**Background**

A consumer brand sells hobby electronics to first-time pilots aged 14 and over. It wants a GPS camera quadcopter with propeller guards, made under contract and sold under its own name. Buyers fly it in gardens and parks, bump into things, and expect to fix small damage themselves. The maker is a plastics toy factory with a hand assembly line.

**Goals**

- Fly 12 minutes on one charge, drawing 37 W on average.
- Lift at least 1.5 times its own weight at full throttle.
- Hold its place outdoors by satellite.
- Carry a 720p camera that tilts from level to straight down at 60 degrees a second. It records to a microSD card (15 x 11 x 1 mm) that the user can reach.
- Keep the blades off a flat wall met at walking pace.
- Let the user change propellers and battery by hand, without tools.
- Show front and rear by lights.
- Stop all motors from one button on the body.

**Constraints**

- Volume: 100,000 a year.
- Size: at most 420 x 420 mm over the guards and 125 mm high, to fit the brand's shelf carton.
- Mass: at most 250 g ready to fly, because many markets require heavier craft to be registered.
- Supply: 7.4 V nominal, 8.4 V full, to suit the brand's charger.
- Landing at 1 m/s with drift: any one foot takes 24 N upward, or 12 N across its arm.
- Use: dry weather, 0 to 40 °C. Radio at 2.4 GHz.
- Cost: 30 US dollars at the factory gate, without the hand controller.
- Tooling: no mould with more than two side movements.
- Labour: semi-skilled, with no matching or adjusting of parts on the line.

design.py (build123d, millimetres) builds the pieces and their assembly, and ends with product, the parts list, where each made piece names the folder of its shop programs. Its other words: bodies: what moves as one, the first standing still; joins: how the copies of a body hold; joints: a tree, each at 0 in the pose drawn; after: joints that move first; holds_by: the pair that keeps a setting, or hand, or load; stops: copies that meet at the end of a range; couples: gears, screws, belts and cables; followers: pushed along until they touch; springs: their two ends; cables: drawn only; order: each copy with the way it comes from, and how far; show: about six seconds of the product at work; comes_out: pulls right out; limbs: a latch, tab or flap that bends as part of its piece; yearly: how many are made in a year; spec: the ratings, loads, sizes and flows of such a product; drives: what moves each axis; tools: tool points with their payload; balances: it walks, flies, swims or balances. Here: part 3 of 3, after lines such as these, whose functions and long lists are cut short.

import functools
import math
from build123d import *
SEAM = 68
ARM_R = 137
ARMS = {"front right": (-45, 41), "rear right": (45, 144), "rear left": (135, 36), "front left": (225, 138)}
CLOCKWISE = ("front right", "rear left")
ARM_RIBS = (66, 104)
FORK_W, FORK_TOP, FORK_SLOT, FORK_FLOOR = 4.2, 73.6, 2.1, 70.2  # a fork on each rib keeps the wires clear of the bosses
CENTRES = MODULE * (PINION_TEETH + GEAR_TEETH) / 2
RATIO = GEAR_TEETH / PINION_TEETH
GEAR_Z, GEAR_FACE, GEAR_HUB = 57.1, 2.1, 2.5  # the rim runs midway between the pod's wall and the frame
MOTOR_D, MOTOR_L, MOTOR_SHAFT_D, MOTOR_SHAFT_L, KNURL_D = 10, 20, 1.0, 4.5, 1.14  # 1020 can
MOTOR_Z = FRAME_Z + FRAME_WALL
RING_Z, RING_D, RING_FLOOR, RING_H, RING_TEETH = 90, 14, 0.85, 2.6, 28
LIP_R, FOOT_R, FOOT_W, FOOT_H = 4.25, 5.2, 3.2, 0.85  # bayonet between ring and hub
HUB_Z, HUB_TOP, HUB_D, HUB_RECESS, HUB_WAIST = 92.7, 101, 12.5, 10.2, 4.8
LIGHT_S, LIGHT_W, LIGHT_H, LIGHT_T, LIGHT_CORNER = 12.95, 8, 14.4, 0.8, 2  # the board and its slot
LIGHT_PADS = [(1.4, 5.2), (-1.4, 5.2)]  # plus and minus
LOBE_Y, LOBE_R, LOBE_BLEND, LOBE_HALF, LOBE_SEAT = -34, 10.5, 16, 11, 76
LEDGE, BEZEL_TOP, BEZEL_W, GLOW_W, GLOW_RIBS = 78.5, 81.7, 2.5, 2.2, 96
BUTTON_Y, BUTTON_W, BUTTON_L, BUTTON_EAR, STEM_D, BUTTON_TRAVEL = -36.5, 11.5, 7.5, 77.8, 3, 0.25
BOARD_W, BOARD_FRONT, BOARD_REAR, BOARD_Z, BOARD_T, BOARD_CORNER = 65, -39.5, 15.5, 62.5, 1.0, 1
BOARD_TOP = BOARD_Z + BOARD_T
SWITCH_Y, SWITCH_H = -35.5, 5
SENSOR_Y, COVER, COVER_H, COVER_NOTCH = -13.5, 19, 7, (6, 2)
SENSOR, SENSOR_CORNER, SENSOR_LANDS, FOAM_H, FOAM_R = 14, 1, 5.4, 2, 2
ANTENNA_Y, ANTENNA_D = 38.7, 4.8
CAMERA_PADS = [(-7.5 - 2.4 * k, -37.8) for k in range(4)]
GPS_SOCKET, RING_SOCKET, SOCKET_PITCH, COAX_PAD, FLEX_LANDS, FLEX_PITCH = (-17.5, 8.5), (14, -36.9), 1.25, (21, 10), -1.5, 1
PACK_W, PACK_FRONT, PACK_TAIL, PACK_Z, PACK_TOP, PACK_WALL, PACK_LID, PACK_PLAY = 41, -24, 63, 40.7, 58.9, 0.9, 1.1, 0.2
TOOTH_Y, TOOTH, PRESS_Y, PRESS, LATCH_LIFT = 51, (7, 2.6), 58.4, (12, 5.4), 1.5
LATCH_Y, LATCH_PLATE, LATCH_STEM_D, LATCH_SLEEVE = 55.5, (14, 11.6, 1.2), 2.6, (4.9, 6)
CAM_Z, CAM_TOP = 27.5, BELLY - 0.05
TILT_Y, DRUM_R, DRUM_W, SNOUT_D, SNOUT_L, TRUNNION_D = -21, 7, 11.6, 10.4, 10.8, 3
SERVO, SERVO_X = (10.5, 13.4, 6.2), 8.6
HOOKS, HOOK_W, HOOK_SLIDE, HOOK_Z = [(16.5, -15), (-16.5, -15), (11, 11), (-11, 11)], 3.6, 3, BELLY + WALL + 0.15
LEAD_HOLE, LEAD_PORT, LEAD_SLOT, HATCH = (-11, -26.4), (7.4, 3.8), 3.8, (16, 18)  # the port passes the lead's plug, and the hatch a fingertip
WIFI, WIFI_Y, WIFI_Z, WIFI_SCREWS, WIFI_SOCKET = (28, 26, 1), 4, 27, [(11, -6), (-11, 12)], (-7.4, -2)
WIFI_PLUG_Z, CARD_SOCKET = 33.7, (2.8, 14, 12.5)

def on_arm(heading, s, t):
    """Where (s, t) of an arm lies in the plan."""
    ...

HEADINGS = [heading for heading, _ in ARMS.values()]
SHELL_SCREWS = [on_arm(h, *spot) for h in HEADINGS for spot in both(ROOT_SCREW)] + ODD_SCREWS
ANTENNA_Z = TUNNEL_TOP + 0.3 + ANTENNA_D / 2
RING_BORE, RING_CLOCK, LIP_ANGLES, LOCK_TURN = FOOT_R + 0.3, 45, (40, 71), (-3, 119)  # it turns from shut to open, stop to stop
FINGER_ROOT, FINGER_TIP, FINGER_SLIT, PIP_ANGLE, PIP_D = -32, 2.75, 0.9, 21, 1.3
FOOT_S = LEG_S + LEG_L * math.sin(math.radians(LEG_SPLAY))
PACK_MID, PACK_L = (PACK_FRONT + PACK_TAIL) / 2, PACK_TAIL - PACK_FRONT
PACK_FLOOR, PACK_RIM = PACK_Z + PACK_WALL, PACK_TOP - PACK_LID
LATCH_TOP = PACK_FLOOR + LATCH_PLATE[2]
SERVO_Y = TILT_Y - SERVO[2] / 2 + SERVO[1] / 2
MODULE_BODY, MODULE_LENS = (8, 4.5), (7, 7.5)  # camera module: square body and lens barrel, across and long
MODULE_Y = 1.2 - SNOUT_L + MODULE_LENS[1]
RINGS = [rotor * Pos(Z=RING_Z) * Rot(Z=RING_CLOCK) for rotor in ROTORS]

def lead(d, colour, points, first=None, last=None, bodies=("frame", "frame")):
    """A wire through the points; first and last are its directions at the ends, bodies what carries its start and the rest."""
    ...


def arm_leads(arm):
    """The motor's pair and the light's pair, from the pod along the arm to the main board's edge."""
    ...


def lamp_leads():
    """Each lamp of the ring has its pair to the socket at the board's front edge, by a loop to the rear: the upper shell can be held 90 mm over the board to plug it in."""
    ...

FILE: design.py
def camera_leads():
    """Four wires from under the main board, by a loop in the nose, through the belly's port and along the slot in the pod's roof, to their plug.
    The loop draws out of the port, 85 mm in all, so that the pod lies roof up beside the belly while a finger seats the plug."""
    leads = []
    for k, (pad, colour) in enumerate(zip(CAMERA_PADS, ("white", "yellow", "black", "red"))):
        x, y, pin, plug_y = LEAD_HOLE[0] + (1.5 - k) * 0.85, LEAD_HOLE[1], WIFI_SOCKET[0] + (1.5 - k) * SOCKET_PITCH, WIFI_SOCKET[1]
        lane = pad[1] + 0.85 * k
        slack = [(*pad, BOARD_Z), (pad[0] + 5, lane, 57.8), (13, lane, 58), (17.5, lane, 54.5), (13, lane, 51), (x + 7, lane + 0.5, 50.5), (x, -31, 47)]
        way = [(x, y - 0.3, 42), (x, y + 0.3, 37.6), (x, y + 4.4, 32.4), (x, -14, 30.6)]
        loop = [(pin, plug_y - 4.3, WIFI_PLUG_Z + 3.75), (pin, plug_y, WIFI_PLUG_Z)]
        leads.append(lead(WIRE, colour, slack + way + loop, DOWN, DOWN))
    return leads


DOWN, UPWARD, MOTOR_WIRE, WIRE = (0, 0, -1), (0, 0, 1), 1.0, 0.8
MOTOR_END = MOTOR_Z + MOTOR_L + MOTOR_WIRE / 2
FORK_WAY = (ARM_RIBS[1] + 1.5, ARM_RIBS[1] - 1.5, ARM_RIBS[0] + 1.5, ARM_RIBS[0] - 1.5)  # the motor's pair lies on the light's in each fork
MOTOR_WAY = [(124.4, 2.5, MOTOR_END), (120.6, 2.5, MOTOR_END), (116, 2.5, 78.6), (111.5, 1.5, 74.2), *((s, 0.5, FORK_FLOOR + 1.6) for s in FORK_WAY)]  # s, t, z
LIGHT_WAY = [(ARM_R + LIGHT_S, LIGHT_PADS[0][0], SEAM + LIGHT_PADS[0][1]), (146.5, 2, 73.2), (140.5, 5.2, 73.3), (133, 6.2, 73.4), (124, 6.1, 73.4), (116, 4.2, 72.4), (110, 1.2, 71),
             *((s, 0.45, FORK_FLOOR + 0.55) for s in FORK_WAY)]
LIGHT_CROSSING = [(ARM_RIBS[0] - 7, 0, FORK_FLOOR - dip) for dip in (1.6, 0.2)]  # plus and minus, inboard of the last fork
FLEX_Z, MODULE_TAIL = BOARD_TOP + FOAM_H + LIGHT_T + 0.1, TILT_Y + MODULE_Y + MODULE_BODY[1]


# ---------------------------------------------------------------- The product
def moulded(folder, material, finish):
    return {"folder": folder, "material": material, "finish": finish}


def numbered(name, count):
    return [f"{name}-{k + 1}" for k in range(count)]


def put(copies, way=None, travel=None, **more):
    """A step of the order of assembly."""
    return {"put": [copies] if isinstance(copies, str) else copies, **({"from": list(way), "travel": travel} if way else {}), **more}


def unit(name, *steps):
    return {"group": name, "steps": list(steps)}


def of_arm(k):
    """Names of the copies on arm k: name("Motor") is its motor."""
    pairs = {"Propeller": f"Propeller {'BA'[k % 2]}-{(k + 1) // 2}", "Adapter": f"Adapter {'BA'[k % 2]}-{(k + 1) // 2}", "Light board": ("Front light board-1", "Rear light board-1", "Rear light board-2", "Front light board-2")[k - 1]}
    return lambda piece, upper=False: pairs.get(piece, f"{piece}-{k + 4 * upper}")


def arm_joins(k):
    name = of_arm(k)
    pressed = [("Pinion", "Motor shaft"), ("Main gear", "Rotor shaft"), ("Collar", "Rotor shaft")]
    # The inner rings are only a push fit on the shaft, between gear and collar
    seats = [[name(f"Bearing {ring} ring", upper), name(seat), "press"] for upper in (False, True) for ring, seat in (("outer", "Drive frame"), ("inner", "Rotor shaft"))]
    # The guard's two pegs snap into the pod, and its plug pins its top
    clipped = [[name(piece), shell, "snap"] for piece, shell in (("Leg", "Lower shell-1"), ("Guard", "Lower shell-1"), ("Guard plug", "Upper shell-1"))]
    clipped.append([name("Lock ring"), name("Adapter"), "snap"])  # over the neck's barbs; it still turns there
    return [[name(a), name(b), "press"] for a, b in pressed] + seats + clipped + [[name("Motor"), name("Drive frame"), "glue"]]


def drive_steps(k):
    name, inward = of_arm(k), (*on_arm(HEADINGS[k - 1], -1, 0), 0)
    bearing = lambda upper: [name("Bearing outer ring", upper), name("Bearing inner ring", upper)]
    return [unit(f"shaft {k}", put(name("Rotor shaft")), put(name("Main gear"), DOWN, 8)),
            unit(f"motor {k}", put([name("Motor"), name("Motor shaft")]), put(name("Pinion"), DOWN, 6)),
            unit(f"drive {k}", put(name("Drive frame")), put(bearing(False), DOWN, 5), put(bearing(True), UPWARD, 5), put(f"@shaft {k}", DOWN, 42),
                 put(name("Collar"), UPWARD, 18), put(f"@motor {k}", UPWARD, 30)),
            unit(f"lens {k}", put(name("Lens surround")), put(name("Pod lens"), inward, 6), put(name("Light board"), inward, 4)),
            put(f"@drive {k}", UPWARD, 25), put(numbered("Drive screw", 12)[3 * k - 3:3 * k], UPWARD, 12), put(f"@lens {k}", UPWARD, 15)]


def fitting_steps(k):
    """Leg, guard and propeller."""
    # The lock ring snaps onto the adapter from below, turned open, so that the two thin bands of its floor ride over the barbs.
    # It stays open while the propeller goes on, and is then turned shut
    name, (heading, angle) = of_arm(k), list(ARMS.values())[k - 1]
    return [put(name("Leg"), DOWN, 14), put(name("Guard"), (*on_arm(heading, 1, 0), 0), 16), put(name("Guard plug"), UPWARD, 10),
            unit(f"lock {k}", put(name("Adapter")), put(name("Lock ring"), DOWN, 7)), put(f"@lock {k}", UPWARD, 13), put(name("Adapter screw"), (*on_arm(angle, 1, 0), 0), 9),
            unit(f"propeller {k}", put(name("Propeller")), put(name("Hub band"), UPWARD, 4), put(name("Spinner"), UPWARD, 5), put(name("Spinner screw"), DOWN, 14)),
            put(f"@propeller {k}", UPWARD, 12)]


def lock_finger(k, way):
    """One of the two fingers of lock ring k, which the hub's foot bends outward as it passes."""
    root = on_arm(FINGER_ROOT, RING_BORE, 0)[1]
    corners = [[way * (LIP_R + 0.15), way * root], [way * (RING_D / 2 + 0.5), way * (FINGER_TIP + FINGER_SLIT / 2)]][::way]
    at = (RINGS[k - 1] * Pos(way * RING_BORE, way * root, RING_H / 2)).position
    return {"name": f"finger {k}{'ab'[way < 0]}", "of": f"Lock ring-{k}", "box": [[*corners[0], -0.1], [*corners[1], RING_H + 0.1]], "at": [*at], "axis": DOWN, "range": [0, 4]}


def spin(turns):
    """Every rotor so many turns on, each in its own sense."""
    return {f"rotor {arm}": (-360 if arm in CLOCKWISE else 360) * turns for arm in ARMS}


FOUR = (1, 2, 3, 4)
FINGERS = [lock_finger(k, way) for k in FOUR for way in (1, -1)]
ROTOR_PIECES = ("Rotor shaft", "Main gear", "Bearing inner ring", "Collar", "Adapter", "Adapter screw", "Propeller", "Hub band", "Spinner", "Spinner screw")

WHITE, BLACK, RED = "white plastic", "black plastic", "#d0202a plastic"
MOTOR = "coreless brushed DC motor 1020, 7.4 V, 9 W, 3 mN m peak, 1 mm shaft with a knurled end; two CW (red wire plus, blue minus) and two CCW (white wire plus, black minus)"
SERVO_NAME = "micro servo 1.5 g, 5 V, 7 mN m"
product = {
    "name": "GPS camera quadcopter with propeller guards",
    "yearly": 100000,
    "pieces": {
        "Lower shell": moulded("lower_shell", "ABS", WHITE),
        "Upper shell": moulded("upper_shell", "ABS", WHITE),
        "Bezel": moulded("bezel", "ABS", "chrome"),
        "Light ring": moulded("light_ring", "PC", "clear"),
        "Top cap": moulded("top_cap", "ABS", WHITE),
        "Power button": moulded("power_button", "ABS", RED),
        "GPS shield": {"folder": "gps_shield", "material": "aluminium 5052-H32", "finish": "aluminium"},
        "Drive frame": moulded("drive_frame", "PC", "clear"),
        "Pinion": {"folder": "pinion", "material": "brass C360", "finish": "brass"},
        "Main gear": moulded("main_gear", "acetal (POM)", WHITE),
        "Rotor shaft": {"folder": "rotor_shaft", "material": "stainless steel 304", "finish": "stainless steel"},
        "Collar": moulded("collar", "acetal (POM)", BLACK),
        "Adapter A": moulded("adapter_a", "acetal (POM)", "#9a9ea2 plastic"),
        "Adapter B": moulded("adapter_b", "acetal (POM)", "#9a9ea2 plastic"),
        "Lock ring": moulded("lock_ring", "PA6", "#3a3632 plastic"),
        "Propeller A": moulded("propeller_a", "PA6-GF30", "#f1f0f7 plastic"),
        "Propeller B": moulded("propeller_b", "PA6-GF30", "#f1f0f7 plastic"),
        "Hub band": moulded("hub_band", "ABS", RED),
        "Spinner": moulded("spinner", "ABS", BLACK),
        "Lens surround": moulded("lens_surround", "ABS", "#303234 plastic"),
        "Pod lens": moulded("pod_lens", "PC", "clear"),
        "Front light board": {"folder": "front_light_board", "material": "FR4"},
        "Rear light board": {"folder": "rear_light_board", "material": "FR4"},
        "Guard": moulded("guard", "PP", WHITE),
        "Guard plug": moulded("guard_plug", "PP", WHITE),
        "Leg": moulded("leg", "ABS", WHITE),
        "Main board": {"folder": "main_board", "material": "FR4"},
        "Sensor board": {"folder": "sensor_board", "material": "FR4"},
        "Sensor foam": {"folder": "sensor_foam", "material": "foam", "finish": "black foam"},
        "Sensor cover": moulded("sensor_cover", "ABS", "#9aa3ad plastic"),
        "Battery bay": moulded("battery_bay", "ABS", BLACK),
        "Battery case": moulded("battery_case", "ABS", WHITE),
        "Battery lid": moulded("battery_lid", "ABS", WHITE),
        "Battery latch": moulded("battery_latch", "ABS", RED),
        "Latch spring": {"folder": "latch_spring", "material": "stainless steel 304"},
        "Cell pad": {"folder": "cell_pad", "material": "foam", "finish": "black foam"},
        "Camera top": moulded("camera_top", "ABS", WHITE),
        "Camera bottom": moulded("camera_bottom", "ABS", WHITE),
        "Camera grille": moulded("camera_grille", "ABS", "chrome"),
        "Lens carrier": moulded("lens_carrier", "ABS", "#2c2d30 plastic"),
        "Motor": {"bought": MOTOR, "material": "steel", "finish": "nickel", "grams": 6.9},
        "Motor shaft": {"bought": MOTOR, "material": "steel", "finish": "steel", "grams": 0.13},
        "Bearing outer ring": {"bought": "ball bearing 682XZZ 2.5x6x2.6", "material": "steel", "finish": "steel", "grams": 0.22},
        "Bearing inner ring": {"bought": "ball bearing 682XZZ 2.5x6x2.6", "material": "steel", "finish": "steel", "grams": 0.1},
        "Switch": {"bought": "tactile switch 6x6x5 SMD, sprung, 1.6 N", "material": "PA6", "finish": BLACK, "grams": 0.2},
        "Switch plunger": {"bought": "tactile switch 6x6x5 SMD, sprung, 1.6 N", "material": "PA6", "finish": BLACK, "grams": 0.03},
        "Servo": {"bought": SERVO_NAME, "material": "PC", "finish": BLACK, "grams": 1.4},
        "Servo shaft": {"bought": SERVO_NAME, "material": "acetal (POM)", "finish": WHITE, "grams": 0.1},
        "Camera module": {"bought": "camera module 720p, 1 MP, 90 degree lens, with flex lead", "material": "glass", "finish": "black glass", "grams": 0.8},
        "WiFi board": {"bought": "WiFi video module 2.4 GHz 5 V 1.5 W with microSD socket and servo output", "material": "FR4", "finish": "green plastic", "grams": 3},
        "GPS module": {"bought": "GPS and compass module 3.3 V with 18 mm patch antenna", "material": "ceramic", "finish": "#c9b79c plastic", "grams": 6},
        "Antenna": {"bought": "sleeve dipole antenna 2.4 GHz on 1.13 coax", "material": "PVC", "finish": BLACK, "grams": 1.5},
        "Ring lamp": {"bought": "LED 3", "finish": "clear"},
        "Battery plug": {"bought": "blade battery connector, 2 poles, 15 A, board plug", "material": "PA6", "finish": BLACK, "grams": 1.2},
        "Battery socket": {"bought": "battery socket for blades, 2 poles, 15 A", "material": "PA6", "finish": BLACK, "grams": 0.8},
        "Protection board": {"bought": "2S lithium protection and balancing module 15 A, tripping at 30 A, with thermistor", "material": "FR4", "finish": "green plastic", "grams": 1.8},
        "Cell": {"bought": "lithium polymer pouch cell 683660 with nickel tabs, 3.7 V 1250 mAh 15C", "material": "aluminium", "finish": "aluminium", "grams": 25.5},
        "Adapter screw": {"bought": "TAPPING 1.2x6"},
        **{name: {"bought": "TAPPING 1.4x5"} for name in ("Shell screw", "Drive screw", "Cap screw", "Bay screw")},
        **{name: {"bought": "TAPPING 1.4x4"} for name in ("Spinner screw", "Board screw", "Camera screw", "WiFi screw")},
    },
    "bodies": {
        "frame": ["Lower shell-1"],
        # A propeller lifts off its adapter once the lock is open
        **{f"rotor {arm}": [*map(of_arm(k), ROTOR_PIECES), f"Bearing inner ring-{k + 4}"] for k, arm in zip(FOUR, ARMS)},
        **{f"motor {arm}": [f"Motor shaft-{k}", f"Pinion-{k}"] for k, arm in zip(FOUR, ARMS)},
        **{f"lock {arm}": [f"Lock ring-{k}"] for k, arm in zip(FOUR, ARMS)},
        "lens": ["Lens carrier-1", "Camera module-1", "Servo shaft-1"],
        "button": ["Power button-1", "Switch plunger-1"],  # the button only lies on the plunger
        "battery": ["Battery case-1", "Battery lid-1", "Battery socket-1", "Protection board-1", "Cell-1", "Cell-2", "Cell pad-1", "Latch spring-1"],
        "latch": ["Battery latch-1"],
    },
    "joins": [
        *(join for k in FOUR for join in arm_joins(k)),
        *([lamp, "Upper shell-1", "glue"] for lamp in numbered("Ring lamp", 2)),
        ["GPS module-1", "Upper shell-1", "glue"],  # on double-sided tape
        ["Switch-1", "Main board-1", "solder"],
        ["Battery plug-1", "Main board-1", "solder"],
        ["Sensor foam-1", "Main board-1", "glue"],
        ["Sensor board-1", "Sensor foam-1", "glue"],
        ["Sensor cover-1", "Main board-1", "glue"],
        ["Antenna-1", "Lower shell-1", "glue"],
        ["Cell pad-1", "Cell-2", "glue"],
        ["Battery lid-1", "Battery case-1", "weld"],  # ultrasonic
        *([cell, "Protection board-1", "solder"] for cell in numbered("Cell", 2)),
        ["Battery socket-1", "Protection board-1", "solder"],
        ["Camera module-1", "Lens carrier-1", "glue"],
        ["Camera top-1", "Lower shell-1", "snap"],  # four hooks carry the pod, and a detent keeps it from sliding off them
    ],
    "joints": [
        *({"name": f"{part} {arm}", "type": "hinge", "on": "frame", "moves": f"{part} {arm}", "at": [*on_arm(heading, s, 0), GEAR_Z], "axis": UPWARD}
          for arm, (heading, _) in ARMS.items() for part, s in (("rotor", ARM_R), ("motor", ARM_R - CENTRES))),
        *({"name": f"lock {arm}", "type": "hinge", "on": f"rotor {arm}", "moves": f"lock {arm}", "at": [*on_arm(heading, ARM_R, 0), RING_Z], "axis": UPWARD, "range": LOCK_TURN,
           "holds_by": [f"Lock ring-{k}", of_arm(k)("Propeller")]} for k, (arm, (heading, _)) in zip(FOUR, ARMS.items())),
        {"name": "camera tilt", "type": "hinge", "on": "frame", "moves": "lens", "at": [0, TILT_Y, CAM_Z], "axis": [1, 0, 0], "range": [0, 90]},
        {"name": "power button", "type": "slide", "on": "frame", "moves": "button", "at": [0, SWITCH_Y, LOBE_SEAT], "axis": DOWN, "range": [0, BUTTON_TRAVEL],
         "holds_by": ["Switch plunger-1", "Switch-1"]},
        {"name": "battery", "type": "slide", "on": "frame", "moves": "battery", "at": [0, PACK_MID, PACK_Z], "axis": [0, 1, 0], "range": [0, PACK_L], "comes_out": True,
         "after": {"battery latch": LATCH_LIFT}, "holds_by": ["Battery latch-1", "Lower shell-1"]},
        {"name": "battery latch", "type": "slide", "on": "battery", "moves": "latch", "at": [0, LATCH_Y, PACK_FLOOR], "axis": UPWARD, "range": [0, LATCH_LIFT]},
    ],
    "stops": [
        *({"joint": f"lock {arm}", "at": end, "between": [f"Lock ring-{k}", of_arm(k)("Propeller")]} for k, arm in zip(FOUR, ARMS) for end in LOCK_TURN),
        {"joint": "power button", "at": BUTTON_TRAVEL, "between": ["Switch plunger-1", "Switch-1"]},  # the other end is inside the switch
        {"joint": "battery", "at": 0, "between": ["Battery case-1", "Battery bay-1"]},
        {"joint": "battery latch", "at": 0, "between": ["Battery latch-1", "Battery case-1"]},
        {"joint": "battery latch", "at": LATCH_LIFT, "between": ["Battery latch-1", "Battery lid-1"]},
    ],
    "limbs": FINGERS,
    "followers": [{"joint": limb["name"], "between": [limb["name"], of_arm(k // 2 + 1)("Propeller")], "toward": -1} for k, limb in enumerate(FINGERS)],
    "couples": [{"follows": f"motor {arm}", "drive": f"rotor {arm}", "ratio": -RATIO, "between": [f"Pinion-{k}", f"Main gear-{k}"]} for k, arm in zip(FOUR, ARMS)],
    "springs": [{"copy": "Latch spring-1", "from": ["latch", [0, LATCH_Y, LATCH_TOP]], "to": ["battery", [0, LATCH_Y, PACK_RIM]]}],
    "drives": [
        # 2 mN m rated and 3 peak at the motor, through 6 to 1 at 90 %. A propeller takes 8.9 mN m in hover, at 4200 rpm,
        # and 15 mN m at 5400 rpm, where it lifts 1.2 N: 1.6 times its share of the weight
        *({"joint": f"rotor {arm}", "by": [f"Motor-{k}", f"Motor shaft-{k}"], "rated": 0.0108, "peak": 0.016, "speed": 32400} for k, arm in zip(FOUR, ARMS)),
        {"joint": "camera tilt", "by": ["Servo-1", "Servo shaft-1"], "rated": 0.0025, "peak": 0.007, "speed": 60},
    ],
    "tools": [{"on": "Camera module-1", "at": [0, TILT_Y - SNOUT_L, CAM_Z], "payload_kg": 0}],
    "balances": True,  # it flies
    # Rails
    #   7.4 V (8.4 full, 6.6 at landing): two cells, protection board, socket and blade plug, the main board's inner planes, all for 15 A.
    #     4.3 A in hover, 10.2 A at full throttle on a full pack, under 15 A for the 0.1 s in which the rotors speed up; four stalled motors take 22 A, under the trip
    #   The switch Q5, which the button turns on and the controller holds, feeds two regulators side by side: a short in the camera or a light leaves the controller running
    #   5 V, 0.54 A of 2 A: the step-down converter U1, from 5.5 V up; WiFi board 0.3 A, servo 0.15 A, six lights 0.09 A
    #   3.3 V, 0.12 A: U2, from 4.9 V up; controller, radio, sensor board, GPS, the shunts' amplifiers
    # Loads and inputs
    #   The motors' common plus runs through the high-side switch Q10, 4 milliohms, which the controller holds on through Q11
    #   Motors, 2.4 A each at full throttle, 3.6 A speeding up: low-side switches Q1 to Q4 with flyback diodes; a 1 mm pair along each arm from J2 to J5.
    #     The CW motors, as seen on their shafts, drive the front right and rear left rotors, and the CCW motors the other two
    #     A shunt on each side, read by the amplifier U5 or U6, shows a blocked rotor at any throttle: the controller stops the motors when a side takes
    #     over 6 A for 0.2 s, or for 0.4 s over 1.5 times what two free rotors take at their pulse widths and the pack's voltage (0.28 A idling, 2.2 A in hover)
    #   Pod lights, 15 mA each: Q7 in front, Q9 behind; a 0.8 mm pair along each arm from J10 to J13
    #   Ring lamps, 15 mA each: Q8; two pairs to the socket J14
    #   Gyro, accelerometer, barometer: I2C on the flex lead to J6. GPS and compass: serial and I2C on the ribbon to the socket J7
    #   Radio: coax from J8 to the antenna. Camera: 5 V and serial on four wires from J9 to the WiFi board, which drives the servo and reads the module's flex
    #   Stop: the button SW1 resets the controller by wire, whatever it is doing. The pull-downs then cut all four motors, open Q10 by way of Q11, in case one of Q1 to Q4 has failed short, and drop Q5; pulling the battery isolates everything
    "cables": [
        *(wire for arm in ARMS for wire in arm_leads(arm)), *lamp_leads(), *camera_leads(),
        lead(0.8, "white", [(0, 12, LEDGE + 0.8), (0, 19.8, LEDGE + 0.9), (0, 23.3, 76.4), (4, 27, 72), (13, 29, 70.5), (18, 24, 70.5), (12, 19, 70.5), (-6, 18.5, 71), (-14, 12, 72.5), (*GPS_SOCKET, 68.4),
                            (*GPS_SOCKET, BOARD_TOP)], (0, 1, 0), DOWN),
        lead(1.13, "black", [(*COAX_PAD, BOARD_TOP + 1.8), (COAX_PAD[0] + 2, 19, 65.3), (33.6, 26, 64), (38.2, 33.2, 62.8), (31, ANTENNA_Y, ANTENNA_Z)], (0, 1, 0), (-1, 0, 0)),
        lead(0.2, "orange", [(0, SENSOR_Y + SENSOR_LANDS, FLEX_Z), (0, -6.6, FLEX_Z), (0, -5.75, 65.4), (0, -4.6, 64.3), (0, FLEX_LANDS, BOARD_TOP + 0.1)], (0, 1, 0), (0, 1, 0)),
        lead(0.3, "orange", [(0, MODULE_TAIL, CAM_Z), (0, -14.4, CAM_Z), (0, -11.8, 30), (0, -11.6, 33.9), (0, -9.3, 36.2), (0, -7, 33.9), (0, -7, WIFI_Z + WIFI[2])], (0, 1, 0), DOWN, ("lens", "frame")),
        lead(0.6, "brown", [(13, SERVO_Y + SERVO[1] / 2, CAM_Z + 2.4), (11.4, -7.8, CAM_Z + 4.2), (7.8, -7, CAM_Z + 3.8), (5.4, -7.2, WIFI_Z + WIFI[2])], (0, 1, 0.4), DOWN),
    ],

    "order": [
        put("Lower shell-1"),
        put("Battery bay-1", UPWARD, 25), put(numbered("Bay screw", 4), UPWARD, 15),
        unit("main board", put("Main board-1"), put(["Switch-1", "Switch plunger-1"], UPWARD, 5), put("Battery plug-1", DOWN, 5), put("Sensor foam-1", UPWARD, 5),
             put("Sensor board-1", UPWARD, 5), put("Sensor cover-1", UPWARD, 8)),
        # The leads of motors, lights and camera are soldered to the board on the bench, plus to the square pad. Drives, lights and board are then laid in on their leads
        *(step for k in FOUR for step in drive_steps(k)),
        put("@main board", UPWARD, 20), put(numbered("Board screw", 4), UPWARD, 12), put("Antenna-1", UPWARD, 12),
        unit("top", put("Upper shell-1"), put(numbered("Ring lamp", 2), DOWN, 14), put("Power button-1", UPWARD, 15), put("Bezel-1", UPWARD, 10), put("Light ring-1", UPWARD, 5),
             put("GPS module-1", UPWARD, 8), put("Top cap-1", UPWARD, 8), put("GPS shield-1", DOWN, 20), put(numbered("Cap screw", 4), DOWN, 18)),
        put("@top", UPWARD, 35), put(numbered("Shell screw", len(SHELL_SCREWS)), DOWN, 35),
        unit("tilt", put("Lens carrier-1"), put("Camera module-1", (0, 1, 0), 18), put(["Servo-1", "Servo shaft-1"], (1, 0, 0), 5)),
        unit("camera", put("Camera bottom-1"), put("WiFi board-1", UPWARD, 6), put(numbered("WiFi screw", 2), UPWARD, 8), put("@tilt", UPWARD, 10), put("Camera grille-1", UPWARD, 10),
             put("Camera top-1", UPWARD, 14), put(numbered("Camera screw", 4), UPWARD, 16)),
        put("@camera", path=[[0, -HOOK_SLIDE, 0], [0, 0, -8]]),
        *(step for k in FOUR for step in fitting_steps(k)),
        # The cells' tabs are soldered in the open, and the whole core is lowered into the case
        unit("core", put("Protection board-1"), put("Cell-1", (0, 1, 0), 6), put("Cell-2", (0, 1, 0), 6), put("Battery socket-1", (0, -1, 0), 5), put("Cell pad-1", UPWARD, 5)),
        unit("battery", put("Battery case-1"), put("Battery latch-1", UPWARD, 21), put("Latch spring-1", UPWARD, 18), put("@core", UPWARD, 18), put("Battery lid-1", UPWARD, 10)),
        put("@battery", (0, 1, 0), PACK_L + 5),
    ],
    "show": [
        {"move": {"power button": BUTTON_TRAVEL}, "seconds": 0.3},
        {"light": True, "move": {"power button": 0}, "seconds": 0.3},
        {"move": spin(1), "seconds": 1.2},
        {"move": {**spin(5), "camera tilt": 90}, "seconds": 2.1, "steady": True},
        {"move": {**spin(9), "camera tilt": 0}, "seconds": 2.1, "steady": True},
    ],
    "spec": {"size": [375, 375, 110], "grams": 250, "volts": 7.4, "watts": 37, "run_hours": 0.2,
             "loads": [{"on": "Propeller A-1", "newtons": 1.2, "way": UPWARD, "at": [*on_arm(HEADINGS[0], ARM_R, 0), HUB_TOP]},
                       {"on": "Leg-1", "newtons": 24, "way": UPWARD, "at": [*on_arm(HEADINGS[0], FOOT_S, 0), 0]},
                       {"on": "Leg-2", "newtons": 12, "way": [*on_arm(HEADINGS[1], 0, 1), 0], "at": [*on_arm(HEADINGS[1], FOOT_S, 0), 0]}]},
}
